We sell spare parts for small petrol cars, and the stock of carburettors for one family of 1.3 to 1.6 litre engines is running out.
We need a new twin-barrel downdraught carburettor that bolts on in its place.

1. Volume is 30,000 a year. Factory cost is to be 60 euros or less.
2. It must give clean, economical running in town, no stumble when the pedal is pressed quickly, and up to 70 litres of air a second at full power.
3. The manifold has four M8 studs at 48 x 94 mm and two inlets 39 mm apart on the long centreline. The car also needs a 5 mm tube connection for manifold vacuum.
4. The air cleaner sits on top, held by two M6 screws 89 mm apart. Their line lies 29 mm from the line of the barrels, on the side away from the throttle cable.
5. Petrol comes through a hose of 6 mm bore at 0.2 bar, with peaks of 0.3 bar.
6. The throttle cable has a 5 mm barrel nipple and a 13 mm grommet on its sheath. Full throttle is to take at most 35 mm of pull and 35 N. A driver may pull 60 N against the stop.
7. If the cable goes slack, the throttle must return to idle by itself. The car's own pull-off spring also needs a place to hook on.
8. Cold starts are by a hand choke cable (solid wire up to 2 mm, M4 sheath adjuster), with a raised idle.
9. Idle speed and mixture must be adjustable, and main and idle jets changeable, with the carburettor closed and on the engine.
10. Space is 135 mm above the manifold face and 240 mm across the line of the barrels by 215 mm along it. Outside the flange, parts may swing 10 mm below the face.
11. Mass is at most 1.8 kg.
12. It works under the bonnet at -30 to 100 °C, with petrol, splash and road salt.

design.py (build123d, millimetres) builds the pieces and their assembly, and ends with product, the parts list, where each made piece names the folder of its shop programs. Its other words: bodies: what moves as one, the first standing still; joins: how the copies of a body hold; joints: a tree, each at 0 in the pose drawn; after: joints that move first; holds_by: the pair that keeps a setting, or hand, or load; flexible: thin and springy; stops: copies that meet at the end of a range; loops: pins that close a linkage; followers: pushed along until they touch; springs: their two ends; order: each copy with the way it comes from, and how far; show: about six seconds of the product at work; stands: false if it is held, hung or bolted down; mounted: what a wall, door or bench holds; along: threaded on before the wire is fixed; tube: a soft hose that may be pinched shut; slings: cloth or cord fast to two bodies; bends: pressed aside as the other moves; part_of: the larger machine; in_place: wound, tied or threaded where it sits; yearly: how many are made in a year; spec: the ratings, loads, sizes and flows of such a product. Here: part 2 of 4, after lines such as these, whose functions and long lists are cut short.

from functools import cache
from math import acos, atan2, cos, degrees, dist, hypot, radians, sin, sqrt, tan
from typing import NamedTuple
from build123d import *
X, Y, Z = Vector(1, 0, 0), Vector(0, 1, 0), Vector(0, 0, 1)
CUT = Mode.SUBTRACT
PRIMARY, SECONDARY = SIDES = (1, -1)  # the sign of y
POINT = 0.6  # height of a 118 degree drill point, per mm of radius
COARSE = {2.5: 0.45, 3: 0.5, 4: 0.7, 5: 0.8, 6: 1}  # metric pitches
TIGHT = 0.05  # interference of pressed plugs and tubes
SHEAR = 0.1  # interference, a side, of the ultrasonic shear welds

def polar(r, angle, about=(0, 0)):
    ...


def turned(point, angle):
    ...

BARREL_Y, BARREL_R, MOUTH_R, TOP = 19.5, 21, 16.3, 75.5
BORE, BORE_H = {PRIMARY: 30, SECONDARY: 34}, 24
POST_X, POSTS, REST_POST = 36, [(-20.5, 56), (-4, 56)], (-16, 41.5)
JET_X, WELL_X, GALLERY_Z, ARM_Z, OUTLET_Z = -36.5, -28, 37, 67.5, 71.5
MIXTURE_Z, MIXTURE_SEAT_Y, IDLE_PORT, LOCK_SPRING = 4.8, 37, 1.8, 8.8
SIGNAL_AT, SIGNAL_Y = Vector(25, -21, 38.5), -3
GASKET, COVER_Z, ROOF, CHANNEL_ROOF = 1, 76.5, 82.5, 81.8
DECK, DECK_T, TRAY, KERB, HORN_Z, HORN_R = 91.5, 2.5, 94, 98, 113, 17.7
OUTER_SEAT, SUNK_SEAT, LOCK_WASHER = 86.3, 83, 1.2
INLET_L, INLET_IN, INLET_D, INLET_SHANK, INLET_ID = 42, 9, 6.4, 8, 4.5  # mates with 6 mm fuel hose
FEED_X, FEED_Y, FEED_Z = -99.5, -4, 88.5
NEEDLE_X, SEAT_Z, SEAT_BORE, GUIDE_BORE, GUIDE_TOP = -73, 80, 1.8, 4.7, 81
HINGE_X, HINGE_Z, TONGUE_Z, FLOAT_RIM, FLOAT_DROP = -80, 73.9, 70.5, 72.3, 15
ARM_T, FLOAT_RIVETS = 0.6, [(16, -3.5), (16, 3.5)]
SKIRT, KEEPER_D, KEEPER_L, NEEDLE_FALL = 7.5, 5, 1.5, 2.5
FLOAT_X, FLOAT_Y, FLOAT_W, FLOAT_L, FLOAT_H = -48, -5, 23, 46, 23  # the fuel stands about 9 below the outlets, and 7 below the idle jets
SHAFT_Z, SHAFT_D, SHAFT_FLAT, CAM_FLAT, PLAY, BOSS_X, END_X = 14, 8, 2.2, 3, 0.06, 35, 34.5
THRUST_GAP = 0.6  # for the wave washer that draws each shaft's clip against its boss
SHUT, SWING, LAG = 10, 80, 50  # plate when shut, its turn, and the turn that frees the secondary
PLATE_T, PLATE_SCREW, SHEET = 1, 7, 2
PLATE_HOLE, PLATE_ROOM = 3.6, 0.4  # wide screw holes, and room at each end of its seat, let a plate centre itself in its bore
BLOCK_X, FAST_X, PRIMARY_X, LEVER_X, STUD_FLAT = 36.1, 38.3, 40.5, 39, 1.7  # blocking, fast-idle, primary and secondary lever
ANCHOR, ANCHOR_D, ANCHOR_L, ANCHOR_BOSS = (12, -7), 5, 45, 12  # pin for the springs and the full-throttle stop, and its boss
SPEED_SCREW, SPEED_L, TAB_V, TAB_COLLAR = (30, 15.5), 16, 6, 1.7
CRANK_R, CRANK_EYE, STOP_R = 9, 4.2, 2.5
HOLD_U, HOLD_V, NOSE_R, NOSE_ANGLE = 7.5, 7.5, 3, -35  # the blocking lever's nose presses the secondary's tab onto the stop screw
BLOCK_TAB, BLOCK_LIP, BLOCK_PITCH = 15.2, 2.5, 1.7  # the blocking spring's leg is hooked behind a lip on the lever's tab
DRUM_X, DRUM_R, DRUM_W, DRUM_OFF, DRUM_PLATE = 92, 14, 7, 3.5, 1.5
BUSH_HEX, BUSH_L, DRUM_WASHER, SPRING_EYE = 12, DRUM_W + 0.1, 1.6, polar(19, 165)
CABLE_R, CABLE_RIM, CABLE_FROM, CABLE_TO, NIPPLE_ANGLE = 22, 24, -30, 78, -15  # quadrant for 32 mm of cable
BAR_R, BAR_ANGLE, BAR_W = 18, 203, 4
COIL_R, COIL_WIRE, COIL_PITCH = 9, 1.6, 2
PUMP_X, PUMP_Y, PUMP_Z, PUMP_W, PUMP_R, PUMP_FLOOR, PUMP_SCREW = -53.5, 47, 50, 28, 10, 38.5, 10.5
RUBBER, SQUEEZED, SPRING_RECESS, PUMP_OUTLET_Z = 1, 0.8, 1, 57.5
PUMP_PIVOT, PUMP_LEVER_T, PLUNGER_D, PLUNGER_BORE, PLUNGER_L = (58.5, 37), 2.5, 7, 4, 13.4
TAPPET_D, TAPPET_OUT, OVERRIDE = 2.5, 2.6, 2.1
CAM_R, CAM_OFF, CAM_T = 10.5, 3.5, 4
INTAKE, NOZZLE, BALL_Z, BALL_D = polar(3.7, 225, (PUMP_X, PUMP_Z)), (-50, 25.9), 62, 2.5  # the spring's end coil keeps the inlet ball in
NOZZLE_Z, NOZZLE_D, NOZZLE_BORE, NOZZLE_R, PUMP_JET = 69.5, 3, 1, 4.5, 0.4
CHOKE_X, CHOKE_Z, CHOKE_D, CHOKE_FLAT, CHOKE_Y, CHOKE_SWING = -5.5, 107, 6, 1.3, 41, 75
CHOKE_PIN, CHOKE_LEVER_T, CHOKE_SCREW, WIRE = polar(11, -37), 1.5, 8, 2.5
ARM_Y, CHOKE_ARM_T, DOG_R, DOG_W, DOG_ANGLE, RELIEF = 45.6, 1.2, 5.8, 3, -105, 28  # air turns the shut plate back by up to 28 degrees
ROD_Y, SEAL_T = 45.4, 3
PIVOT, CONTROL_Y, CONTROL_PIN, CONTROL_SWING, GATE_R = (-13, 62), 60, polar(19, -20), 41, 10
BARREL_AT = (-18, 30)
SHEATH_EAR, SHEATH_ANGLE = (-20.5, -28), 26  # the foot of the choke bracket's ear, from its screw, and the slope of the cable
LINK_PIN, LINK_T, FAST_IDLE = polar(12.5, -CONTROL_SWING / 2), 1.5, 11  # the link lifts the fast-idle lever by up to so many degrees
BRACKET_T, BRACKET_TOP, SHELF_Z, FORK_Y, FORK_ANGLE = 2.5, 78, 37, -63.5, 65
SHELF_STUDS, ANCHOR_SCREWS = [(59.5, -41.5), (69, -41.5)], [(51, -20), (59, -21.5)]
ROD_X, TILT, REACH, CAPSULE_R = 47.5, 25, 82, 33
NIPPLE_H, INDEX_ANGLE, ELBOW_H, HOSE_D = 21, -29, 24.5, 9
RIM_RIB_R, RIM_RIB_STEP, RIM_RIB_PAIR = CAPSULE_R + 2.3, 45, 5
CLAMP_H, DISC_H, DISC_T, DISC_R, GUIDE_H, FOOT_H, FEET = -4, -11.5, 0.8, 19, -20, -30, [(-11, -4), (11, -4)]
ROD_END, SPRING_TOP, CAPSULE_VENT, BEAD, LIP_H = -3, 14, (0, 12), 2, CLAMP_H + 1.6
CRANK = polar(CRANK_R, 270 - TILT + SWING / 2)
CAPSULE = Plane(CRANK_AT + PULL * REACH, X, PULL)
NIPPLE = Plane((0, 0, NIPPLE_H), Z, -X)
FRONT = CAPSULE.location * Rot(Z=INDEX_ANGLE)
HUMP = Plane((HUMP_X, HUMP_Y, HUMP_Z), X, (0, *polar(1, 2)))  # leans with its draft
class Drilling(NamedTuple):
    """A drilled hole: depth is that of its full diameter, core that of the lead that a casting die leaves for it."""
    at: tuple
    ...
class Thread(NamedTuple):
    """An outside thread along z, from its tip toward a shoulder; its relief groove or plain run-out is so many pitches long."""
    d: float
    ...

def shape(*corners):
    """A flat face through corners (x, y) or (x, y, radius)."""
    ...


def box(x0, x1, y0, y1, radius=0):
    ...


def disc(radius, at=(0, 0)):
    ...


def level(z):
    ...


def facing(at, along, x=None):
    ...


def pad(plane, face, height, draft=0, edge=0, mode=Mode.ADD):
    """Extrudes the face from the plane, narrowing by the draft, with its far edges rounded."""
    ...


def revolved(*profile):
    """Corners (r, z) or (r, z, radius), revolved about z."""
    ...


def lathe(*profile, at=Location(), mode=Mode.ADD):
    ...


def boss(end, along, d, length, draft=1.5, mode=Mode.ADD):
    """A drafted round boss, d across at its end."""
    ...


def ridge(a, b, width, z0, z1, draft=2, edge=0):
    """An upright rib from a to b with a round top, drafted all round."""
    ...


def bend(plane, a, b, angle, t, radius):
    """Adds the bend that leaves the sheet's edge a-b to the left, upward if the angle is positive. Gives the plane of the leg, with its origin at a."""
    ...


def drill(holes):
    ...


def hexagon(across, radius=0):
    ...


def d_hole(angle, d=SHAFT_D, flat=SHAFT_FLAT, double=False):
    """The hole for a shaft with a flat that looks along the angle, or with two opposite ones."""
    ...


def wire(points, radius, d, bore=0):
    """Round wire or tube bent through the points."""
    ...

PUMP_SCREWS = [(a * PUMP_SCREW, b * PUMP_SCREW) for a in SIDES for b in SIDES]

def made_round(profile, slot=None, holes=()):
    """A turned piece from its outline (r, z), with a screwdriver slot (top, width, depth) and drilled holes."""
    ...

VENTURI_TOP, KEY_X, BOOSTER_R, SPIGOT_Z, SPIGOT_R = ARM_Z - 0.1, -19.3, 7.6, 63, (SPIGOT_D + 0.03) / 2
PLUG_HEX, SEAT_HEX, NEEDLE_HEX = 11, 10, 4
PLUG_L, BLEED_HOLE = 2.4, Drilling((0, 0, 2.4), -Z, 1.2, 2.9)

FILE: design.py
def make_inlet_cap():
    r = INLET_D / 2 - 0.1
    return made_round([(r, -15), (r + 1, -15), (r + 1, -7.5, 4), (r + 1.5, -5, 4), (r + 1.5, 1.2, 2.5), (0, 1.2), (0, 0), (r - 0.2, 0), (r + 0.4, -3), (r + 0.4, -4.5), (r, -6)])


def make_port_cap():
    return made_round([(2.4, -9.5), (4.9, -9.5), (4.7, 3, 1.5), (0, 3), (0, 0), (2.35, 0)])


# ---- Float valve

SEAT_EDGE = GUIDE_TOP + (GUIDE_BORE - SEAT_BORE) / 2 * POINT

SEAT_THREAD = Thread(8, 1, 6.5, 0, 1, False)
SEAT_BORES = [Drilling((0, 0, -SKIRT), Z, GUIDE_BORE, GUIDE_TOP - SEAT_Z + 1 + SKIRT), Drilling((0, 0, -SKIRT), Z, SEAT_BORE, SKIRT + 7.5)]
SEAT_HOLES = [Drilling((0, 4, -4.4), -Y, 2, 8.5), Drilling((0, 0, -SKIRT), Z, 4.8, KEEPER_L + 0.3, ream=KEEPER_D)]
KEEPER_Z, KEEPER_HOLE, NEEDLE_FOOT = SEAT_Z - 1 - SKIRT, Drilling((0, 0, KEEPER_L), -Z, 3, KEEPER_L + 0.5), 0.4
NEEDLE_STEM = KEEPER_Z + KEEPER_L + NEEDLE_FALL - TONGUE_Z
NEEDLE_LIFT = (NEEDLE_X - HINGE_X - NEEDLE_FOOT) * tan(radians(FLOAT_DROP)) + (HINGE_Z - TONGUE_Z) * (1 / cos(radians(FLOAT_DROP)) - 1)


def make_needle_seat():
    with BuildPart() as seat:
        pad(Plane.XY, hexagon(SEAT_HEX), -3)
        lathe((0, -SKIRT), (4, -SKIRT), *SEAT_THREAD.outline[::-1], (0, SEAT_THREAD.tip))
        drill(SEAT_BORES + SEAT_HOLES)
    return seat.part


def make_needle():  # fuel passes along its flats; with the cover off, its shoulder rests on the keeper
    apex = SEAT_EDGE - TONGUE_Z + SEAT_BORE / 2 * sqrt(3)
    with BuildPart() as needle:
        pad(Plane.XY, hexagon(NEEDLE_HEX), apex)
        lathe((0, 0), (NEEDLE_FOOT, 0), (1.25, 0.5), (1.25, NEEDLE_STEM), (2.4, NEEDLE_STEM), (2.4, apex - 2.4 * sqrt(3)), (0.3, apex - 0.3 * sqrt(3)), (0, apex - 0.3 * sqrt(3)), mode=Mode.INTERSECT)
    return needle.part


def make_needle_keeper():  # pressed into the seat's mouth
    r = (KEEPER_D + 0.03) / 2
    return made_round([(0, 0), (r, 0), (r, KEEPER_L - 0.2), (r - 0.2, KEEPER_L), (0, KEEPER_L)], holes=[KEEPER_HOLE])


FLOAT_PLAN = (FLOAT_X - HINGE_X - FLOAT_W / 2, FLOAT_X - HINGE_X + FLOAT_W / 2, FLOAT_Y - FEED_Y - FLOAT_L / 2, FLOAT_Y - FEED_Y + FLOAT_L / 2)


def float_plan(inset):
    x0, x1, y0, y1 = FLOAT_PLAN
    return box(x0 + inset, x1 - inset, y0 + inset, y1 - inset, 5 - inset)


def make_float():
    rim = level(FLOAT_RIM - HINGE_Z)
    with BuildPart() as part:
        pad(rim, float_plan(0), -FLOAT_H, 1.5, 2)
        pad(rim, shape((12.5, -7, 2), (FLOAT_PLAN[0] + 0.8, -8.5), (FLOAT_PLAN[0] + 0.8, 8.5), (12.5, 7, 2)), TONGUE_Z - FLOAT_RIM, 2)
        pad(rim, float_plan(1), 1 - FLOAT_H, 1.5, 1, CUT)
        for at in FLOAT_RIVETS:
            pad(rim, disc(1.05, at), -2, mode=CUT)
    return part.part


def make_float_arm():  # the tang under the needle is bent to set the fuel level; the tail ends the drop
    t, eye, ear, half, tail, drop = ARM_T, HINGE_Z - TONGUE_Z - ARM_T, 8.1, 2.6, -0.4, 7.9
    with BuildPart() as arm:
        with BuildSketch():
            add(shape((-half, -ear), (half, -ear), (half, -7), (19.5, -7, 2), (19.5, 7, 2), (half, 7), (half, ear), (-half, ear)))
            add([box(-4, tail, -3.2, 3.2), (box(3.5, 11.5, -3, 3) - box(4.5, 12, -2, 2)).face(), *[disc(1.05, at) for at in FLOAT_RIVETS]], mode=CUT)
        extrude(amount=t)
        for s in SIDES:
            leg = bend(Plane.XY, (-half * s, ear * s), (half * s, ear * s), 90, t, t)
            pad(leg, shape((0, 0), (2 * half, 0), (2 * half, eye + half, 2.4), (0, eye + half, 2.4)), t)
            pad(leg, disc(1.58, (half, eye)), t, mode=CUT)
        pad(bend(Plane.XY, (tail, -2), (tail, 2), -90, t, t), box(0, 4, 0, drop - eye - 3 * t), t)
    return arm.part


def make_float_lid():  # its spigot has a lead-in, and melts into the float's wall as an ultrasonic shear weld until the lid lands on the rim
    with BuildPart() as lid:
        pad(Plane.XY, float_plan(0), 1)
        pad(Plane.XY, float_plan(1 - SHEAR), -1.2, 1.5)
        pad(level(-1.2), float_plan(1 - SHEAR + 1.2 * tan(radians(1.5))), -0.6, 30)
        pad(level(-1.8), float_plan(2), 1.8, 2, mode=CUT)
    return lid.part


# ---- Throttles

FLAT_ANGLE = {s: 270 + s * SHUT for s in SIDES}  # the way that each shaft's flats look
DRUM_END, CAM_X = DRUM_X + BUSH_L, PUMP_X + CAM_T / 2
SHAFT_ENDS = {PRIMARY: (CAM_X - CAM_T, DRUM_END + DRUM_WASHER + 8.5), SECONDARY: (-END_X - THRUST_GAP, LEVER_X + SHEET + 6.7)}

SHAFT_FLATS = {s: [(-BORE[s] / 2 - PLATE_ROOM, BORE[s] / 2 + PLATE_ROOM, -PLATE_T / 2), (x, SHAFT_ENDS[s][1], flat)] for s, x, flat in zip(SIDES, (PRIMARY_X, LEVER_X), (SHAFT_FLAT, STUD_FLAT))}
SHAFT_FLATS[PRIMARY].append((SHAFT_ENDS[PRIMARY][0], CAM_X + 0.5, CAM_FLAT))
BACK_FLAT = SHAFT_FLATS[PRIMARY][1]  # the primary's levers sit on two flats
STUDS = {PRIMARY: Thread(6, 1, SHAFT_ENDS[PRIMARY][1], DRUM_END - 0.5, 1, False), SECONDARY: Thread(5, 0.8, SHAFT_ENDS[SECONDARY][1], LEVER_X, 1.3, False)}
SHAFT_HOLES = {s: [*[Drilling((-PLATE_T / 2, 0, k * PLATE_SCREW), -X, 2.5, 7, 3, 5) for k in SIDES], Drilling((0, 0, SHAFT_ENDS[s][0]), Z, 3.3, 9, 4, 7)] for s in SIDES}
CLIPS = {3.2: (7, 0.6), 4: (9, 0.7), 7: (14, 0.9)}  # DIN 6799, by groove: outside, thickness


class Groove(NamedTuple):
    """For a clip."""
    d: float
    start: float

    @property
    def width(self):
        return CLIPS[self.d][1] + 0.05


SHAFT_CLIP = Groove(7, BOSS_X - 0.05)


def grooved(outline, groove, holes=()):
    with BuildPart() as pin:
        lathe(*outline)
        pad(level(groove.start), (disc(groove.d / 2 + 1) - disc(groove.d / 2)).face(), groove.width, mode=CUT)
        drill(holes)
    return pin.part


def shaft_outline(s):
    r, z0, stud = (SHAFT_D - PLAY) / 2, SHAFT_ENDS[s][0], STUDS[s]
    return [(0, z0), (r - 0.3, z0), (r, z0 + 0.3), (r, stud.shoulder), *stud.outline[::-1], (0, stud.tip)]


def flatted(blank, flats, holes, back=()):
    """A shaft along z with flats (from, to, height over the axis) that look along +x, and at the back along -x."""
    with BuildPart() as shaft:
        add(blank)
        for side, cuts in zip(SIDES, (flats, back)):
            for z0, z1, height in cuts:
                pad(level(z0), box(side * height, side * 5, -5, 5), z1 - z0, mode=CUT)
        drill(holes)
    return shaft.part


def make_primary_shaft():
    return flatted(grooved(shaft_outline(PRIMARY), SHAFT_CLIP), SHAFT_FLATS[PRIMARY], SHAFT_HOLES[PRIMARY], [BACK_FLAT])


def make_secondary_shaft():
    return flatted(grooved(shaft_outline(SECONDARY), SHAFT_CLIP), SHAFT_FLATS[SECONDARY], SHAFT_HOLES[SECONDARY])


def driving_hole():
    return d_hole(FLAT_ANGLE[PRIMARY], double=True)


def throttle_plate(bore):  # each stop screw holds its plate 0.05 off the bore
    with BuildPart() as plate:
        with BuildSketch():
            Ellipse(bore / 2 - 0.05, (bore / 2 - 0.05 - PLATE_T / 2 * sin(radians(SHUT))) / cos(radians(SHUT)))
            with Locations((-PLATE_SCREW, 0), (PLATE_SCREW, 0)):
                Circle(PLATE_HOLE / 2, mode=CUT)
        extrude(amount=PLATE_T)
    return plate.part


def make_primary_plate():
    return throttle_plate(BORE[PRIMARY])


def make_secondary_plate():
    return throttle_plate(BORE[SECONDARY])


ANCHOR_ANGLE = degrees(atan2(ANCHOR[1], ANCHOR[0]))
SPEED_THREAD = Drilling((SPEED_SCREW[1], TAB_V + SHEET, SPEED_SCREW[0] - PRIMARY_X), -Y, 4, SHEET + TAB_COLLAR, 4, SHEET + TAB_COLLAR)
NOSE = polar(NOSE_R, NOSE_ANGLE, (HOLD_U - 2 * BARREL_Y, HOLD_V))


def make_primary_lever():  # its tab carries the speed screw and lifts the blocking lever; its heel meets the anchor pin
    with BuildPart() as lever:
        with BuildSketch():
            Circle(7.5)
            add(shape((0, -3.5), (22, -3.5, 3), (22, TAB_V - 1), (11, TAB_V - 1), (11, 2.5, 1), (0, 2.5)))
            add(Rot(Z=ANCHOR_ANGLE - SWING) * shape((0, -ANCHOR_D / 2), (16, -ANCHOR_D / 2, 1), (16, -6, 2), (0, -7.4)))
            add(driving_hole(), mode=CUT)
        extrude(amount=SHEET)
        tab = bend(Plane.XY, (11, TAB_V - 1), (22, TAB_V - 1), -90, SHEET, 1)
        at = (SPEED_SCREW[1] - 11, PRIMARY_X - 1 - SPEED_SCREW[0])
        pad(tab, shape((0, 0), (11, 0), (11, 3, 3), (8.6, at[1] + 4.6, 4), (0, at[1] + 4.6, 4)), SHEET)
        pad(tab, disc(3, at), -TAB_COLLAR)
        pad(tab.offset(SHEET), disc(2, at), -SHEET - TAB_COLLAR, mode=CUT)
    return lever.part


def make_secondary_lever():  # its tab lies between the stop screw and the nose of the blocking lever
    edge = HOLD_V - 1
    with BuildPart() as lever:
        with BuildSketch():
            add([disc(6.2), box(0, HOLD_U, 0, edge)])
            SlotCenterPoint((CRANK[0] / 2, CRANK[1] / 2), CRANK, 2 * CRANK_EYE)
            add([d_hole(FLAT_ANGLE[SECONDARY], STUDS[SECONDARY].d + 0.1, STUD_FLAT), disc(2.03, CRANK)], mode=CUT)
        extrude(amount=SHEET)
        tab = bend(Plane.XY, (0, edge), (HOLD_U, edge), -90, SHEET, 1)
        pad(tab, box(0, HOLD_U, 0, LEVER_X - 1.2 - BOSS_X), SHEET)
    return lever.part


def make_blocking_lever():  # free on the primary shaft; its heel meets the anchor pin only if the secondary lever is off
    edge, top = COIL_R + COIL_WIRE / 2 - 1, TAB_V + SHEET
    with BuildPart() as lever:
        with BuildSketch():
            add([disc(7.5), disc(NOSE_R, NOSE), Rot(Z=ANCHOR_ANGLE + 3) * shape((0, ANCHOR_D / 2), (16, ANCHOR_D / 2, 1), (16, 4.5, 0.9), (0, 6.5))])
            add(shape((0, -5), polar(NOSE_R, 254, NOSE), polar(NOSE_R, 60, NOSE), (-23, 5.5, 1), (-20, 5.5, 1), (-20, edge), (-14, edge), (-14, 5, 1), (0, 5)))
            add(Rot(Z=LAG) * shape((0, 0), (6, 3), (8, top, 1), (16, top, 1), (16, top + 4, 2), (6, top + 4, 4), (-3, 6)))
            Circle(SHAFT_D / 2 + 0.05, mode=CUT)
        extrude(amount=SHEET)
        tab = bend(Plane.XY, (-20, edge), (-14, edge), 90, SHEET, 1)
        pad(tab, box(0, 6, 0, BLOCK_TAB), SHEET)
        lip = bend(tab, (0, BLOCK_TAB), (6, BLOCK_TAB), 90, SHEET, 1)
        pad(lip, shape((0, 0), (6, 0), (6, BLOCK_LIP, 1.5), (0, BLOCK_LIP, 1.5)), SHEET)
    return lever.part


class Torsion(NamedTuple):
    """A right-hand coil about z with a straight leg at each end; start and end are the angles at which the legs leave it."""
    wire: float
    pitch: float
    start: float
    end: float
    legs: tuple
    preload: float
    radius: float = COIL_R

    @property
    def height(self):
        return self.pitch * (self.end - self.start) / 360


def leg_angle(point, gap, way, radius=COIL_R):
    """Where a leg leaves the coil so as to pass that far inside the point."""
    return degrees(atan2(point[1], point[0]) - way * acos((radius + gap) / hypot(*point)))


BAR_CORNER = turned((BAR_R + 1, BAR_W / 2), BAR_ANGLE)
ANCHOR_LEG = leg_angle(ANCHOR, (ANCHOR_D + COIL_WIRE) / 2, -1)
RETURN = Torsion(COIL_WIRE, COIL_PITCH, ANCHOR_LEG, leg_angle(BAR_CORNER, COIL_WIRE / 2, 1) + 14 * 360, (11, 19), 160)
BLOCKING = Torsion(COIL_WIRE, BLOCK_PITCH, ANCHOR_LEG, 90 + 6 * 360, (11, 21), 50)
RETURN_X, BLOCKING_X = 61, 43.5


def torsion_path(spring):
    coil = Rot(Z=spring.start) * Edge.make_helix(spring.pitch, spring.height, spring.radius)
    a, b = coil @ 0, coil @ 1
    return [Edge.make_line(a - Z.cross(a) * spring.legs[0] / spring.radius, a), coil, Edge.make_line(b, b + Z.cross(b) * spring.legs[1] / spring.radius)]


def torsion_spring(spring):
    (first, coil, last), n = torsion_path(spring), round(2 * spring.height / spring.pitch)
    with BuildPart() as part:
        with BuildSketch(Plane(first @ 0, z_dir=first % 0)):
            Circle(spring.wire / 2)
        sweep(path=Wire([first, *[coil.trim(k / n, (k + 1) / n) for k in range(n)], last]))
    return part.part


def make_return_spring():
    return torsion_spring(RETURN)


def make_blocking_spring():
    return torsion_spring(BLOCKING)


COIL_SLEEVE_D, SLEEVE_GAP = 15, 0.1
SLEEVE_D, SLEEVE_BORE, SLEEVE_L = 12, 8.2, (DRUM_X - 2 * DRUM_PLATE - PRIMARY_X - SHEET) / 3
EYE_X = PRIMARY_X + SHEET + SLEEVE_L
SLEEVES = [EYE_X - SLEEVE_L, EYE_X + DRUM_PLATE, EYE_X + DRUM_PLATE + SLEEVE_L]


def tube(outer, inner, length):
    return made_round([(inner / 2, 0), (outer / 2, 0), (outer / 2, length), (inner / 2, length)])


def make_spring_sleeve():  # through three of them and the drum's bush the shaft nut clamps steel on steel
    return tube(SLEEVE_D, SLEEVE_BORE, SLEEVE_L)


def make_coil_sleeve():  # pressed on a spring sleeve, and shorter, so that it guides the coils but takes no clamping
    return tube(COIL_SLEEVE_D, SLEEVE_D - TIGHT, SLEEVE_L - 2 * SLEEVE_GAP)


def make_spring_lever():  # parts the two springs; the car's pull-off spring hooks between its eye and the anchor's
    with BuildPart() as lever:
        with BuildSketch():
            Circle(COIL_R + 1.5)
            SlotCenterPoint((SPRING_EYE[0] / 2, SPRING_EYE[1] / 2), SPRING_EYE, 8)
            add([driving_hole(), disc(1.5, SPRING_EYE)], mode=CUT)
        extrude(amount=DRUM_PLATE)
    return lever.part


def make_drum_bush():  # stands a tenth proud of the drum, which drives it by the hexagon
    with BuildPart() as bush:
        pad(Plane.XY, hexagon(BUSH_HEX, 1), BUSH_L)
        pad(Plane.XY, driving_hole(), BUSH_L, mode=CUT)
    return bush.part


def quadrant(radius, start=CABLE_FROM):
    return (disc(radius) & shape((0, 0), *[polar(80, a) for a in (start, (start + CABLE_TO) / 2, CABLE_TO)])).face()


def make_drum_plate():  # flank of the cable's groove, with the bar for the return spring
    with BuildPart() as plate:
        with BuildSketch():
            add([disc(DRUM_R - 0.5, (-DRUM_OFF, 0)), quadrant(CABLE_RIM, NIPPLE_ANGLE + 12), Rot(Z=BAR_ANGLE) * box(10, BAR_R, -BAR_W / 2, BAR_W / 2)])
            add(driving_hole(), mode=CUT)
        extrude(amount=DRUM_PLATE)
        bar = bend(Plane.XY, turned((BAR_R, BAR_W / 2), BAR_ANGLE), turned((BAR_R, -BAR_W / 2), BAR_ANGLE), -90, DRUM_PLATE, 1)
        pad(bar, shape((0, 0), (BAR_W, 0), (BAR_W, 11, 1), (0, 11, 1)), DRUM_PLATE)
    return plate.part


def make_cable_drum():
    nipple = polar(CABLE_R - 1.5, NIPPLE_ANGLE)
    with BuildPart() as drum:
        pad(level(DRUM_W), (disc(DRUM_R, (-DRUM_OFF, 0)) + quadrant(CABLE_RIM)).face(), -DRUM_W, 1)
        # groove for the cable, seat for its 5 mm barrel nipple, and the slot that lets the wire in
        pad(Plane.XY, (quadrant(30, CABLE_FROM - 5) - disc(CABLE_R)).face(), 2.2, mode=CUT)
        boss((*nipple, DRUM_W), Z, 5.2, DRUM_W, 1, CUT)
        pad(Plane.XY, Rot(Z=NIPPLE_ANGLE) * box(CABLE_R - 1.5, 30, -1.2, 1.2), DRUM_W, 1, mode=CUT)
        with BuildSketch(mode=Mode.PRIVATE) as pocket:
            add(Face((disc(DRUM_R, (-DRUM_OFF, 0)) + quadrant(CABLE_R)).face().outer_wire().offset_2d(-2)))
            add([hexagon(BUSH_HEX + 4.1, 3), disc(4.6, nipple), Rot(Z=NIPPLE_ANGLE) * box(CABLE_R - 3, 30, -10, 0)], mode=CUT)
        pad(Plane.XY, pocket.sketch.faces().sort_by(SortBy.AREA)[-1], DRUM_W - 2, 1, mode=CUT)
        pad(Plane.XY, hexagon(BUSH_HEX + 0.12, 1), DRUM_W, mode=CUT)
    return drum.part


ROD_FLAT = 1.6
PIN_COLLAR = ROD_X - ROD_FLAT / 2 - 0.15 - LEVER_X - SHEET
PIN_GROOVE = PIN_COLLAR + ROD_FLAT + 0.3
PIN_OUTLINE = [(2, 0), (3, 0), (3, PIN_COLLAR), (2, PIN_COLLAR), (2, PIN_GROOVE + 1.6), (1.7, PIN_GROOVE + 1.9), (0, PIN_GROOVE + 1.9)]
PIN_CLIP = Groove(3.2, PIN_GROOVE)


def make_rod_pin():  # riveted into the secondary lever, and into the choke's control lever
    return grooved([(0, -SHEET - 0.9), (2.7, -SHEET - 0.9), (2.9, -SHEET), (2, -SHEET), *PIN_OUTLINE], PIN_CLIP)


# ---- Accelerator pump

CAM_CENTRE = polar(CAM_OFF, -90 - SWING / 2)
PUMP_FOOT = (BARREL_Y + CAM_CENTRE[0] + CAM_R + 3 - PUMP_PIVOT[0], SHAFT_Z + CAM_CENTRE[1] - PUMP_PIVOT[1])
PUMP_COVER_Y, PAD_T = PUMP_Y + SQUEEZED, 2.4
PLUNGER_Y = PUMP_Y - 0.1 + PAD_T - 0.6
PUMP_COVER_HOLES = [Drilling((-5, PUMP_Z - PUMP_PIVOT[1], PUMP_PIVOT[0] - PUMP_COVER_Y), X, 2.8, 11, ream=2.98)]


def make_pump_cam():  # slides on the shaft's flat; the wave washer at its hub keeps it against the end washer
    end = -END_X - THRUST_GAP - SHAFT_ENDS[PRIMARY][0]
    with BuildPart() as cam:
        pad(Plane.XY, disc(CAM_R, CAM_CENTRE), CAM_T, 0.5)
        lathe((0, CAM_T), (6.2, CAM_T), (5.9, end), (0, end))
        boss((0, 0, CAM_T), -Z, SHAFT_D + 0.16, end - CAM_T, 0.5, CUT)
        pad(Plane.XY, d_hole(FLAT_ANGLE[PRIMARY], SHAFT_D + 0.1, CAM_FLAT), CAM_T, mode=CUT)
    return cam.part


def make_pump_lever():
    toe = (PLUNGER_Y + PLUNGER_L + TAPPET_OUT + 3 - PUMP_PIVOT[0], PUMP_Z - 0.6 - PUMP_PIVOT[1])
    bones = [(toe[0] + 1, toe[1]), (toe[0] + 0.5, 4), (0, 0), (-6, -16), (PUMP_FOOT[0] + 2, PUMP_FOOT[1])]
    with BuildPart() as lever:
        with BuildSketch():
            Circle(4.5)
            for a, b in zip(bones, bones[1:]):
                SlotCenterPoint(((a[0] + b[0]) / 2, (a[1] + b[1]) / 2), b, 5.5)
            add([disc(3, toe), disc(3, PUMP_FOOT)])
            Circle(1.58, mode=CUT)
        extrude(amount=PUMP_LEVER_T)
    return lever.part


def pump_square(hole):
    with BuildSketch() as square:
        RectangleRounded(PUMP_W, PUMP_W, 3.5)
        with Locations(*PUMP_SCREWS):
            Circle(hole / 2, mode=CUT)
    return square.sketch.face()


@cache
def pump_cover_casting():
    v, h = PUMP_COVER_HOLES[0].at[1:]
    with BuildPart() as cover:
        pad(Plane.XY, pump_square(3.4), 3)
        for at in PUMP_SCREWS:  # feet that set the diaphragm's squeeze
            lathe((1.7, 0), (2.6, 0), (2.5, -SQUEEZED), (1.7, -SQUEEZED), at=Pos(*at))
        lathe((0, 3), (PUMP_R + 1.5, 3), (PUMP_R, 4.8), (5.7, 5), (5.5, 6), (0, 6))
        for s in SIDES:  # ears for the lever
            ridge((s * 1.5, v), (s * 5, v), 8, 0, h + 3.6, 1)
        lathe((0, 0), (PUMP_R, 0), (PUMP_R - 1, 3), (PLUNGER_D / 2 + 0.15, 3), (PLUNGER_D / 2 + 0.1, 6), (0, 6), mode=CUT)
    return cover.part


def make_pump_cover():
    with BuildPart() as cover:
        add(pump_cover_casting())
        drill(PUMP_COVER_HOLES)
    return cover.part


def make_pump_diaphragm():  # a thick middle carries the spring
    with BuildPart() as part:
        pad(Plane.XY, pump_square(5.4), RUBBER)
        pad(Plane.XY, disc(PUMP_R - 0.3), RUBBER, mode=CUT)
        lathe((0, -1.6), (3, -1.6), (3.1, -0.6), (6, -0.6), (6.3, 0.8), (7.3, 1.8), (8.2, 1.8), (9, 0), (PUMP_R, 0), (PUMP_R, RUBBER), (9.5, RUBBER), (8.8, 2.7), (6.9, 2.7), (6, PAD_T - 0.6), (0, PAD_T - 0.6))
    return part.part


PLUNGER_HOLES = [Drilling((0, 0, 0), Z, 3.8, PLUNGER_L - 1.4, ream=PLUNGER_BORE), Drilling((0, 0, 0), Z, TAPPET_D + 0.1, PLUNGER_L + 0.5)]
TAPPET_Z = PLUNGER_HOLES[0].depth - 1


def make_pump_plunger():  # a plug shuts in the tappet and the duration spring, which takes a quick stroke and gives it out through the jet
    r = PLUNGER_D / 2
    return made_round([(0, 0), (5.8, 0), (5.8, 1.6), (r, 1.6), (r, PLUNGER_L - 0.3), (r - 0.3, PLUNGER_L), (0, PLUNGER_L)], holes=PLUNGER_HOLES)


def tappet_outline():
    r, collar, tail, tip, seat = TAPPET_D / 2, PLUNGER_BORE / 2 - 0.1, PLUG_L + OVERRIDE, PLUNGER_L + TAPPET_OUT, TAPPET_Z + 1
    return [(0, tail), (r, tail), (r, TAPPET_Z), (collar, TAPPET_Z), (collar, seat), (r, seat + (collar - r) * POINT), (r, tip), (0, tip)]


def make_pump_tappet():
    return made_round(tappet_outline())


NOZZLE_RISE = CHANNEL_ROOF - NOZZLE_D / 2 - NOZZLE_Z  # it stands on a step, and the cover holds it down
NOZZLE_PATH = [(0, 0, 0), (0, 0, NOZZLE_RISE), (36.2, 0, NOZZLE_RISE), (39.7, 0, NOZZLE_RISE - 3.5)]


def make_pump_nozzle():
    return wire(NOZZLE_PATH, NOZZLE_R, NOZZLE_D, NOZZLE_BORE)


JET_SOCKET = 2.2
PUMP_JET_HOLES = [Drilling((0, 0, -JET_SOCKET), Z, NOZZLE_D + 0.05, JET_SOCKET), Drilling((0, 0, -JET_SOCKET), Z, PUMP_JET, JET_SOCKET + 2.1)]


def make_pump_jet():  # a cap, soldered on the nozzle's end
    return made_round([(0, -JET_SOCKET), (2.1, -JET_SOCKET), (2.1, 1.2), (1.3, 2), (0, 2)], holes=PUMP_JET_HOLES)


# ---- Choke

CHOKE_HALF = 14.5  # the plate's sides are trimmed, so that it can stand upright off centre
CHOKE_BACK, CHOKE_END = CHOKE_Y + 0.2 + CHOKE_LEVER_T, ARM_Y + CHOKE_ARM_T - BARREL_Y
CHOKE_THREAD = Thread(4, 0.7, CHOKE_END + 2.7, CHOKE_END - CHOKE_ARM_T, 1.3, False)
CHOKE_OUTLINE = [(0, -22), (2.7, -22), ((CHOKE_D - PLAY) / 2, -21.7), ((CHOKE_D - PLAY) / 2, CHOKE_THREAD.shoulder), *CHOKE_THREAD.outline[::-1], (0, CHOKE_THREAD.tip)]
CHOKE_FLATS = [(-CHOKE_HALF - 0.1, CHOKE_HALF + 0.1, -PLATE_T / 2), (CHOKE_THREAD.shoulder, CHOKE_THREAD.tip, CHOKE_FLAT)]
CHOKE_HOLES = [Drilling((-PLATE_T / 2, 0, s * CHOKE_SCREW), -X, 2.05, 6, 2.5, 4) for s in SIDES]
ROD_TOP = Vector(CHOKE_X + CHOKE_PIN[0], 0, CHOKE_Z + CHOKE_PIN[1])
ROD_FOOT = Vector(PIVOT[0] + CONTROL_PIN[0], 0, PIVOT[1] + CONTROL_PIN[1])
ROD_L = (ROD_TOP - ROD_FOOT).length
CHOKE_ROD_R, SPLIT_PINS, PAST_PIN = 2.6, (CHOKE_Y - 0.9, CONTROL_Y + SHEET + 0.6), 1.3
CHOKE_ROD_PATH = [(0, SPLIT_PINS[0] - PAST_PIN, ROD_L), (0, ROD_Y, ROD_L), (0, ROD_Y, CONTROL_Y - 1.5 - ROD_Y), (0, CONTROL_Y - 1.5, 0), (0, SPLIT_PINS[1] + PAST_PIN, 0)]
ROD_HOLES = [Drilling((0, y, z + WIRE / 2), -Z, 1, WIRE) for y, z in zip(SPLIT_PINS, (ROD_L, 0))]
RELIEF_R, RELIEF_WIRE, RELIEF_Y, HOOK_R, HOOK_ANGLE = 3.5, 0.4, CHOKE_BACK + 0.22, 12.3, 5
RELIEF_COIL = Torsion(RELIEF_WIRE, 0.48, leg_angle(turned((HOOK_R, -DOG_W / 2), -HOOK_ANGLE), RELIEF_WIRE / 2, -1, RELIEF_R),
                      leg_angle(turned((DOG_R, DOG_W / 2), -DOG_ANGLE), RELIEF_WIRE / 2, 1, RELIEF_R) + 4 * 360, (13.5, 6), 65, RELIEF_R)


def make_choke_shaft():
    return flatted(revolved(*CHOKE_OUTLINE), CHOKE_FLATS, CHOKE_HOLES)


def make_choke_plate():
    slant = sin(radians(CHOKE_SWING))
    with BuildPart() as plate:
        with BuildSketch():
            with Locations((0, CHOKE_X / slant)):
                Ellipse(MOUTH_R - 0.6, (MOUTH_R - 0.6) / slant)
            Rectangle(2 * CHOKE_HALF, 60, mode=Mode.INTERSECT)
            with Locations((-CHOKE_SCREW, 0), (CHOKE_SCREW, 0)):
                Circle(1.45, mode=CUT)
        extrude(amount=PLATE_T)
    return plate.part

def make_choke_lever():  # free on the shaft; one end of its notch opens the choke, the other limits the relief
    edge = HOOK_R - 0.6
    with BuildPart() as lever:
        with BuildSketch():
            add([disc(7.3), disc(3.5, CHOKE_PIN), shape((2, 7), (10, 5, 3), (CHOKE_PIN[0] + 3.4, CHOKE_PIN[1]), (CHOKE_PIN[0] - 1, CHOKE_PIN[1] - 3.3), (-2, -7))])
            add(Rot(Z=HOOK_ANGLE) * box(0, edge, -DOG_W / 2, DOG_W / 2))
            flanks = [turned((r, s * DOG_W / 2), angle) for s, angle in ((1, DOG_ANGLE), (-1, DOG_ANGLE - RELIEF)) for r in (2, 12)[::s]]
            add([disc(CHOKE_D / 2 + 0.04), disc(WIRE / 2 + 0.08, CHOKE_PIN), (shape(*flanks) - disc(DOG_R - 0.3)).face()], mode=CUT)
        extrude(amount=CHOKE_LEVER_T)
        hook = bend(Plane.XY, turned((edge, DOG_W / 2), HOOK_ANGLE), turned((edge, -DOG_W / 2), HOOK_ANGLE), -90, CHOKE_LEVER_T, 1)
        pad(hook, box(0, DOG_W, 0, 3), CHOKE_LEVER_T)
    return lever.part


def make_choke_arm():  # fast on the shaft; its dog reaches into the lever's notch
    t, edge = CHOKE_ARM_T, DOG_R - 0.6
    with BuildPart() as arm:
        with BuildSketch():
            add([disc(4.2), Rot(Z=DOG_ANGLE) * box(0, edge, -DOG_W / 2, DOG_W / 2)])
            add(d_hole(0, CHOKE_THREAD.d + 0.1, CHOKE_FLAT), mode=CUT)
        extrude(amount=t)
        dog = bend(Plane.XY, turned((edge, DOG_W / 2), DOG_ANGLE), turned((edge, -DOG_W / 2), DOG_ANGLE), 90, t, 0.6)
        pad(dog, box(0, DOG_W, 0, ARM_Y - CHOKE_Y - 1), t)
    return arm.part


def make_choke_spring():  # from the lever's hook to the dog: it shuts the plate with 3 N mm, and yields from 0.7 kPa
    return torsion_spring(RELIEF_COIL)


def make_choke_rod():  # a split pin keeps each end in its lever
    with BuildPart() as rod:
        add(wire(CHOKE_ROD_PATH, CHOKE_ROD_R, WIRE))
        drill(ROD_HOLES)
    return rod.part


def make_dust_seal():  # stuck under the slot in the deck; the rod swings along a slit
    rod = ROD_FOOT + (ROD_TOP - ROD_FOOT) * (DECK - DECK_T - SEAL_T / 2 - ROD_FOOT.Z) / (ROD_TOP.Z - ROD_FOOT.Z)
    with BuildPart() as seal:
        with BuildSketch():
            add(box(-1.2, 11, 41.1, 54, 2))
            add([disc(WIRE / 2, (rod.X, ROD_Y)), box(rod.X, rod.X + 3, ROD_Y - 0.6, ROD_Y + 0.6, 0.5)], mode=CUT)
        extrude(amount=SEAL_T)
    return seal.part


def make_control_lever():  # the slot's ends stop the choke, open and shut; the waist leaves the idle jet free
    x, z = BARREL_AT
    with BuildPart() as lever:
        with BuildSketch():
            add(shape((x - 4.3, z + 5.5, 4.2), (x - 4.3, 19, 6), (-9, 12.5, 4), (-7, -7.5, 7), (CONTROL_PIN[0] + 3, CONTROL_PIN[1] - 5, 3.5), (CONTROL_PIN[0] + 5, CONTROL_PIN[1] + 2, 3.5), (11, 14.5, 7), (x + 4.3, 21, 3), (x + 4.3, z + 5.5, 4.2)))
            add([disc(3.08), disc(WIRE / 2 + 0.08, CONTROL_PIN), disc(2.03, LINK_PIN), disc(2.58, BARREL_AT)], mode=CUT)
            SlotArc(Edge.make_circle(GATE_R, start_angle=90 - CONTROL_SWING + 0.6, end_angle=89.4), 3.2, mode=CUT)
        extrude(amount=SHEET)
    return lever.part


PIVOT_THREAD, PIVOT_SLOT = Thread(4, 0.7, -7.5, 0, 1), (5.2, 1.2, 1.3)
PIVOT_HEAD = [(3, 0), (3, SHEET + 0.7), (6, SHEET + 0.7), (6, PIVOT_SLOT[0] - 0.4), (5.6, PIVOT_SLOT[0]), (0, PIVOT_SLOT[0])]


def make_pivot_screw():  # its shoulder seats on the boss, and leaves 0.7 for the wave washer
    return made_round([(0, PIVOT_THREAD.tip), (2, PIVOT_THREAD.tip), (2, 0), *PIVOT_HEAD], PIVOT_SLOT)


BARREL_CLIP, BARREL_END = Groove(4, SHEET + 0.2), 4.3
BARREL_OUTLINE = [(0, -8), (3.1, -8), (3.5, -7.6), (3.5, 0), (2.5, 0), (2.5, BARREL_END - 0.3), (2.2, BARREL_END), (0, BARREL_END)]
BARREL_HOLES = [Drilling((3.5, 0, -4), -X, 2.2, 7.5), Drilling((0, 0, BARREL_END), -Z, 2.05, 9.6, 2.5, 8.8)]


def make_cable_barrel():  # a set screw clamps the choke wire in the cross hole
    return grooved(BARREL_OUTLINE, BARREL_CLIP, BARREL_HOLES)


LINK_TOP = Vector(PIVOT[0] + LINK_PIN[0], CONTROL_Y + SHEET + PIN_COLLAR + LINK_T / 2, PIVOT[1] + LINK_PIN[1])
LINK_FOOT = Vector(FAST_X + SHEET / 2, LINK_TOP.Y, SHAFT_Z + LINK_PIN[1])


def make_fast_idle_lever():  # free on the primary shaft, under the primary lever's tab; its finger sticks through the link
    angle, top = degrees(atan2(LINK_PIN[1], LINK_FOOT.Y - BARREL_Y)), TAB_V - 0.6
    with BuildPart() as lever:
        with BuildSketch():
            add([disc(7.5), shape((0, -3.5), (16, -3.9), (*turned((45, -3), angle), 1), (*turned((45, 3), angle), 1), (24, top, 4), (19.5, top, 1), (18.5, 3.5, 1), (0, 3.5))])
            add(Rot(Z=angle) * shape((40, -1.6), (55, -1.6, 1), (55, 1.6, 1), (40, 1.6)))
            Circle(SHAFT_D / 2 + 0.05, mode=CUT)
        extrude(amount=SHEET)
    return lever.part


def make_fast_idle_link():
    length = (LINK_FOOT - LINK_TOP).length
    with BuildPart() as link:
        with BuildSketch():
            SlotCenterPoint((length / 2, 0), (length, 0), 9)
            add([disc(2.08), disc(2.08, (length, 0))], mode=CUT)
        extrude(amount=LINK_T)
    return link.part


def make_choke_bracket():  # its ear mates with the M4 adjuster of the choke cable's sheath, and aims the wire along the barrel's arc
    a = SHEATH_EAR
    b = polar(10, 90 + SHEATH_ANGLE, a)
    with BuildPart() as bracket:
        with BuildSketch():
            add(shape((7.5, 7.5, 7), (-8, 7.5, 8), (-13, -3, 3), (-16, -10, 6), b, a, (-14.5, -20, 4), (7.5, -15.8, 4)))
            Circle(2.65, mode=CUT)
        extrude(amount=SHEET)
        ear = bend(Plane.XY, a, b, -90, SHEET, 2)
        pad(ear, shape((0, 0), (10, 0), (10, 16, 4), (0, 16, 4)), SHEET)
        pad(ear, disc(2.1, (5, 11.5)), SHEET, mode=CUT)
    return bracket.part


# ---- Bracket and vacuum capsule

BRACKET_TAPS = [Drilling((ANCHOR_SCREWS[1][1], BRACKET_TOP, ANCHOR_SCREWS[1][0] - POST_X), -Y, 2.05, 4, 2.5, 3.5)]


def make_bracket():  # the plate lies in y and z; the arm and the shelf are in x and y
    t, root = BRACKET_T, POST_X + 2 * BRACKET_T
    high, low = BRACKET_TOP - 2 * t, SHELF_Z + 2 * t
    with BuildPart() as bracket:
        with BuildSketch():
            add(shape((-42, high), (-40.5, 51, 10), (-48, low + 2), (-48, low), (-35.5, low), (-30, low, 3), (-23, 35.5, 4), (-10, 35.5, 5), (3.5, 52, 6), (3.5, high)))
            add([disc(2.75, at) for at in POSTS], mode=CUT)
        extrude(amount=t)
        bend(Plane.XY, (-42, high), (3.5, high), 90, t, t)
        bend(Plane.XY, (-35.5, low), (-48, low), 90, t, t)
        arm, shelf = (Plane((0, z, -POST_X), Z, Y) for z in (BRACKET_TOP - t, SHELF_Z))
        pad(shelf, shape((root, -48), (75, -48, 5), (75, -35.5, 5), (root, -35.5)), t)
        pad(arm, shape((root, -42), (48, -42.5, 12), (64.5, FORK_Y + 2.5), (64.5, FORK_Y), (103.5, FORK_Y), (103.5, -53, 4), (85, -54.5, 8), (54, -4, 18), (root + 2, 3.5), (root, 3.5)), t)
        pad(arm, disc(2.25, ANCHOR_SCREWS[0]), t, mode=CUT)
        for at in SHELF_STUDS:
            pad(shelf, disc(1.5, at), t, mode=CUT)
        drill(BRACKET_TAPS)
        fork = bend(arm, (103.5, FORK_Y), (64.5, FORK_Y), -FORK_ANGLE, t, t)
        with BuildSketch(fork):  # takes the 13 mm grommet of the throttle cable
            add(shape((0, 0), (39, 0), (38, 3), (31.5, 19.3, 7), (0, 19.3, 4), (-1.5, 13.8, 2), (10, 13.8), (10, 6.3), (-7.5, 6.3, 2.5), (-7.5, 1, 2.5), (0, 1)))
            add(disc(6.5, (11, 9.7)), mode=CUT)
        extrude(amount=t)
    return bracket.part


def make_spring_anchor():  # under the arm; its eye takes the car's own pull-off spring
    with BuildPart() as anchor:
        with BuildSketch():
            add(shape((46, -15, 3), (67, -11.5, 4), (70, -21, 5), (66, -38, 4), (57, -36, 4), (46, -25, 3)))
            add([disc(2.25, ANCHOR_SCREWS[0]), disc(1.45, ANCHOR_SCREWS[1]), disc(1.5, (62.5, -31.5))], mode=CUT)
        extrude(amount=SHEET)
    return anchor.part


STAY_DROP, STAY_FACE = 90 - TILT, CAPSULE.offset(FOOT_H)
STAY_KNEE = STAY_FACE.origin.Y + (SHELF_Z - STAY_FACE.origin.Z) * tan(radians(TILT)) + 2 * SHEET * tan(radians(STAY_DROP / 2))


def make_capsule_stay():  # between the shelf and the capsule's feet
    with BuildPart() as stay:
        with BuildSketch():
            add(shape((53, -36.5, 3), (74, -36.5, 3), (74, -47, 4), (ROD_X + 15.5, STAY_KNEE + 3, 2), (ROD_X + 15.5, STAY_KNEE), (ROD_X - 15.5, STAY_KNEE), (ROD_X - 15.5, STAY_KNEE + 5, 2), (47, -49, 4)))
            add([disc(1.7, at) for at in SHELF_STUDS], mode=CUT)
        extrude(amount=SHEET)
        leg = bend(Plane.XY, (ROD_X + 15.5, STAY_KNEE), (ROD_X - 15.5, STAY_KNEE), -STAY_DROP, SHEET, SHEET)
        rod = leg.to_local_coords(STAY_FACE.origin - Z * (SHELF_Z - SHEET)).Y
        pad(leg, shape((0, 0), (31, 0), (31, rod + 8.5, 4), (0, rod + 8.5, 4)), SHEET)
        for hole in (disc(3.2, (15.5, rod)), *[disc(1.6, (15.5 + x, rod - v)) for x, v in FEET]):
            pad(leg, hole, SHEET, mode=CUT)
    return stay.part


def make_capsule_back():
    r = CAPSULE_R
    with BuildPart() as back:
        lathe((r - 2, 0), (r, 0), (r - 0.15, -8, 1), (r - 4, -8.5), (22, GUIDE_H + 1, 3), (2.4, GUIDE_H + 1), (2.4, GUIDE_H + 3), (21, GUIDE_H + 3, 1), (r - 5.5, -7), (r - 5.4, CLAMP_H), (r - 2.05, CLAMP_H))
        with PolarLocations(0, 7, INDEX_ANGLE + RIM_RIB_STEP, 7 * RIM_RIB_STEP):  # ribs in pairs
            for s in SIDES:
                pad(Plane.XY, Rot(Z=RIM_RIB_PAIR * s) * shape((r - 1, -2.1), (RIM_RIB_R, -0.7), (RIM_RIB_R, 0.7), (r - 1, 2.1)), -7, 1)
        pad(Plane.XY, Rot(Z=INDEX_ANGLE) * shape((r - 1, -6), (r + 3.5, -2), (r + 3.5, 2), (r - 1, 6)), -7.2, 1)  # index lug
        for at in FEET:
            lathe((1.18, FOOT_H), (3.1, FOOT_H), (3.3, GUIDE_H + 2), (0, GUIDE_H + 2), (0, GUIDE_H + 0.5), (1.06, GUIDE_H + 0.5), at=Pos(*at))
        pad(level(GUIDE_H), disc(1.5, CAPSULE_VENT), 4, mode=CUT)  # vent
    return back.part


def make_capsule_front():  # its spigot melts into the back as an ultrasonic shear weld, until the flange lands and sets the squeeze of the bead
    r, lip = CAPSULE_R - 2 + SHEAR, LIP_H
    with BuildPart() as front:
        lathe((r - 0.4, lip), (r, lip + 0.8), (r, 0), (CAPSULE_R - 0.6, 0), (CAPSULE_R - 0.7, 1.3), (28.6, 1.5), (28.5, 3), (24.5, 9.8, 30), (19, 15), (10.4, 15.5), (10, 16.2), (4, 16.4), (3.9, ELBOW_H, 1), (0, ELBOW_H),
              (0, 22.7), (1.9, 22.7), (2.1, 11), (4.3, 11), (4.5, SPRING_TOP), (9, SPRING_TOP), (9.2, 13.4), (18.2, 13), (23, 8.4, 28), (26.6, 2.4), (27.5, lip))
        boss(NIPPLE.origin + NIPPLE.z_dir * 16, NIPPLE.z_dir, 4.9, 13, 0.6)
        boss(NIPPLE.origin + NIPPLE.z_dir, -NIPPLE.z_dir, 2.2, 16, 0.7, CUT)
    return front.part


def make_capsule_diaphragm():  # a bead at the rim and one round the middle, each squeezed by a fifth; it is moulded on fabric
    low, high = DISC_H + DISC_T, CLAMP_H - 0.2
    return made_round([(4.6, low - 0.1), (6.4, low - 0.1), (6.7, low - 0.05), (20.3, low - 0.05, 1.2), (21.8, -6, 0.8), (23, -6, 0.3), (23.6, -7.3, 1), (25.7, -7.3, 1), (26.9, high),
                       (30.7, high), (30.7, high + BEAD), (28.2, high + BEAD), (27.6, high + RUBBER), (26.2, high + RUBBER), (25.1, -6.4), (24.2, -6.4), (23.6, -5.1, 1),
                       (21.1, -5.1, 1), (19.6, low + 0.85), (6.7, low + 0.85), (6.4, low - 0.1 + RUBBER), (4.6, low - 0.1 + RUBBER)])


def make_diaphragm_disc():
    return tube(2 * DISC_R, 4.2, DISC_T)


ROD_D, ROD_EYE, ROD_PADDLE, ROD_THREAD, ROD_HOLE = 4, 4, 9, 13.5, 4.15


def make_pull_rod():
    paddle, neck = box(-ROD_FLAT / 2, ROD_FLAT / 2, -0.98 * ROD_D, 0.98 * ROD_D), ROD_PADDLE - ROD_EYE + 1.2 * ROD_D
    with BuildPart() as rod:
        pad(level(-ROD_EYE), paddle, ROD_PADDLE)
        loft([level(ROD_PADDLE - ROD_EYE) * paddle, level(neck) * disc(ROD_D / 2)])
        pad(level(neck), disc(ROD_D / 2), REACH + ROD_END - neck)
        drill([Drilling((1, 0, 0), -X, ROD_HOLE, 3)])
    return rod.part


HOSE_ENDS = SIGNAL_AT - Y, (FRONT * NIPPLE.offset(7.5).location).position
HOSE_WAY = Plane(FRONT * NIPPLE.location).z_dir


def make_hose():
    a, b = HOSE_ENDS[0] - Y * 11, HOSE_ENDS[1] + HOSE_WAY * 11
    with BuildPart() as hose:
        with BuildLine() as path:
            Line(HOSE_ENDS[0], a)
            Spline(a, (18, -56, 46), (10.5, -82, 57), (16, -98, 60), b, tangents=(-Y, -HOSE_WAY))
            Line(b, HOSE_ENDS[1])
        with BuildSketch(Plane(HOSE_ENDS[0], z_dir=-Y)):
            Circle(HOSE_D / 2)
            Circle(2.3, mode=CUT)
        sweep(path=path.line)
    return hose.part


# ---- Coil springs: wire, outside, active coils, free length, fitted length

class Coil(NamedTuple):
    wire: float
    outer: float
    coils: float
    free: float
    fitted: float


def ball_rise(bore):
    """How far the centre of a check ball stands above the end of its drilling."""
    return BALL_D / 2 * hypot(1, POINT) - bore / 2 * POINT


OUTLET_BALL_Z = BALL_Z + ball_rise(2.7)
SPRING_FOOT = DISC_H + 2 * DISC_T + SQUEEZED
CAPSULE_COIL = Coil(0.7, 11, 8, 36, SPRING_TOP - SPRING_FOOT)
LOCK_COIL = Coil(0.8, 6.2, 4, 11, LOCK_SPRING)
PUMP_COIL = Coil(0.5, 8, 3.5, 12, PUMP_Y - 0.7 - PUMP_FLOOR)
DURATION_COIL = Coil(0.55, 3.8, 7.5, 11.2, TAPPET_Z - PLUG_L)
CHECK_COIL = Coil(0.13, 2.2, 28, 7.1, NOZZLE_Z - OUTLET_BALL_Z - 0.7)


def coil_spring(coil):
    return tube(coil.outer, coil.outer - 2 * coil.wire, coil.fitted)


def make_capsule_spring():
    return coil_spring(CAPSULE_COIL)


def make_lock_spring():
    return coil_spring(LOCK_COIL)


def make_pump_spring():
    return coil_spring(PUMP_COIL)


def make_duration_spring():
    return coil_spring(DURATION_COIL)


def make_check_spring():
    return coil_spring(CHECK_COIL)


# ---- Standard parts

HEADS = {2.5: (4.5, 1.8, 0.6), 3: (5.5, 2, 0.8), 4: (7, 2.6, 1.2), 5: (8.5, 3.3, 1.2)}  # ISO 1207: head, height, slot


@cache
def screw(d, length):
    (head, high, slot), pitch = HEADS[d], COARSE[d]
    return made_round([(0, -length), (d / 2 - pitch / 2, -length), (d / 2, pitch / 2 - length), (d / 2, 0), (head / 2, 0), (head / 2 - 0.1, high, 0.4), (0, high)], (high, slot, 0.45 * high))


def bought_screw(d, length, patch=False):
    return {"bought": f"slotted cheese head screw ISO 1207 M{d}x{length}" + ", with locking patch" * patch, "material": "steel", "finish": YELLOW,
            "threads": [{"male": True, "d": d, "pitch": COARSE[d], "from": [0, 0, 0], "to": [0, 0, -length]}]}


NUTS = {3: (5.5, 2.4, 4), 4: (7, 3.2, 5), 5: (8, 3.7, 5.1), 6: (10, 5.2, 7)}  # across the flats, height of the hexagon, height over the locking crown


@cache
def nut(d, locking=True, thin=0):
    across, high, crown = NUTS[d]
    high = thin or high
    with BuildPart() as part:
        pad(Plane.XY, hexagon(across), high)
        lathe((d / 2, 0), (across / 2, 0), (0.58 * across, 0.05 * across), (0.58 * across, high - 0.05 * across), (across / 2, high), (d / 2, high), mode=Mode.INTERSECT)
        if locking:
            lathe((d / 2, high), (0.47 * across, high), (0.47 * across, crown - 0.5), (0.4 * across, crown), (d / 2, crown))
    return part.part


def dowel(d, length):
    return made_round([(0, 0), (0.4 * d, 0), (d / 2, d / 10), (d / 2, length - d / 10), (0.4 * d, length), (0, length)])


@cache
def e_clip(d):
    (outer, thick), jaw = CLIPS[d], 0.42 * d
    with BuildPart() as clip:
        with BuildSketch():
            Circle(outer / 2)
            add([disc(d / 2), shape((0, -jaw), (d / 3, -jaw), (1.5 * d, -1.8 * jaw), (1.5 * d, 1.8 * jaw), (d / 3, jaw), (0, jaw))], mode=CUT)
        extrude(amount=thick)
    return clip.part


def set_screw(d, length, key):
    lead = 0.12 * d
    with BuildPart() as part:
        lathe((0, -length), (d / 2 - lead, -length), (d / 2, lead - length), (d / 2, 0), (0, 0))
        pad(Plane.XY, hexagon(key), -1.2 * d, mode=CUT)
    return part.part


def split_pin():
    with BuildPart() as pin:
        with BuildSketch(Plane.XZ):
            add([disc(0.9, (0, 2.1)), box(-0.35, 0.35, -1.7, 1.5), *[Pos(0, -1.45) * Rot(Z=s * 70) * box(-0.17, 0.17, -2.6, 0) for s in SIDES]])
            add(disc(0.5, (0, 2.1)), mode=CUT)
        extrude(amount=0.3, both=True)
    return pin.part


def rivet(d, grip):
    head, high = 0.875 * d, 0.6 * d
    return made_round([(0, -grip - high), (head, -grip - high, 0.9 * high), (head, -grip), (d / 2, -grip), (d / 2, 0), (head, 0), (head, high, 0.9 * high), (0, high)])


def lock_washer():
    with BuildPart() as washer:
        add(tube(9.2, 5.1, LOCK_WASHER))
        with Locations(Location((4.6, 0, LOCK_WASHER / 2), (30, 0, 0))):
            Box(4.6, 0.3, 5, mode=CUT)
    return washer.part


# ---- Places

def shaft_at(s, x):
    """The plane of a lever on a throttle shaft."""
    return facing((x, s * BARREL_Y, SHAFT_Z), X, Y)


def far_side(x, y, z):
    """The plane of a lever that is seen from the front, with its back at y."""
    return facing((x, y, z), -Y, X)

SHAFT = {s: shaft_at(s, 0) * Rot(Z=FLAT_ANGLE[s]) for s in SIDES}
CHOKE = facing((CHOKE_X, BARREL_Y, CHOKE_Z), Y, X)
ON_FLAT = facing((-PLATE_T / 2, 0, 0), X, Z)
FLOAT = Pos(HINGE_X, FEED_Y, HINGE_Z) * Rot(Y=FLOAT_DROP)
CAP = CAPSULE.location
CHOKE_ROD = facing(ROD_FOOT, ROD_TOP - ROD_FOOT, Y.cross(ROD_TOP - ROD_FOOT))
PLUNGER = facing((PUMP_X, PLUNGER_Y, PUMP_Z), Y)
NOZZLE_WAY = (Vector(NOZZLE_PATH[-1]) - Vector(NOZZLE_PATH[-2])).normalized()
RELIEF_AT = facing((CHOKE_X, RELIEF_Y, CHOKE_Z), Y, X)
SPEED_AT = Vector(SPEED_SCREW[0], BARREL_Y + SPEED_SCREW[1], SHAFT_Z + TAB_V + SHEET)
BARREL = Vector(PIVOT[0] + BARREL_AT[0], CONTROL_Y, PIVOT[1] + BARREL_AT[1])
BOOSTER_PLUGS = [(Vector(BOOSTER_R - 0.2, s * BARREL_Y, OUTLET_Z), -X) for s in SIDES]
BRACKET_SEATS = [*[facing((POST_X + BRACKET_T, *at), X) for at in POSTS], HUMP.offset(SHEET).location]
LINK_PIN_AT = facing((LINK_TOP.X, CONTROL_Y + SHEET - 0.1, LINK_TOP.Z), Y, X)
YELLOW = "#b8904a metal"
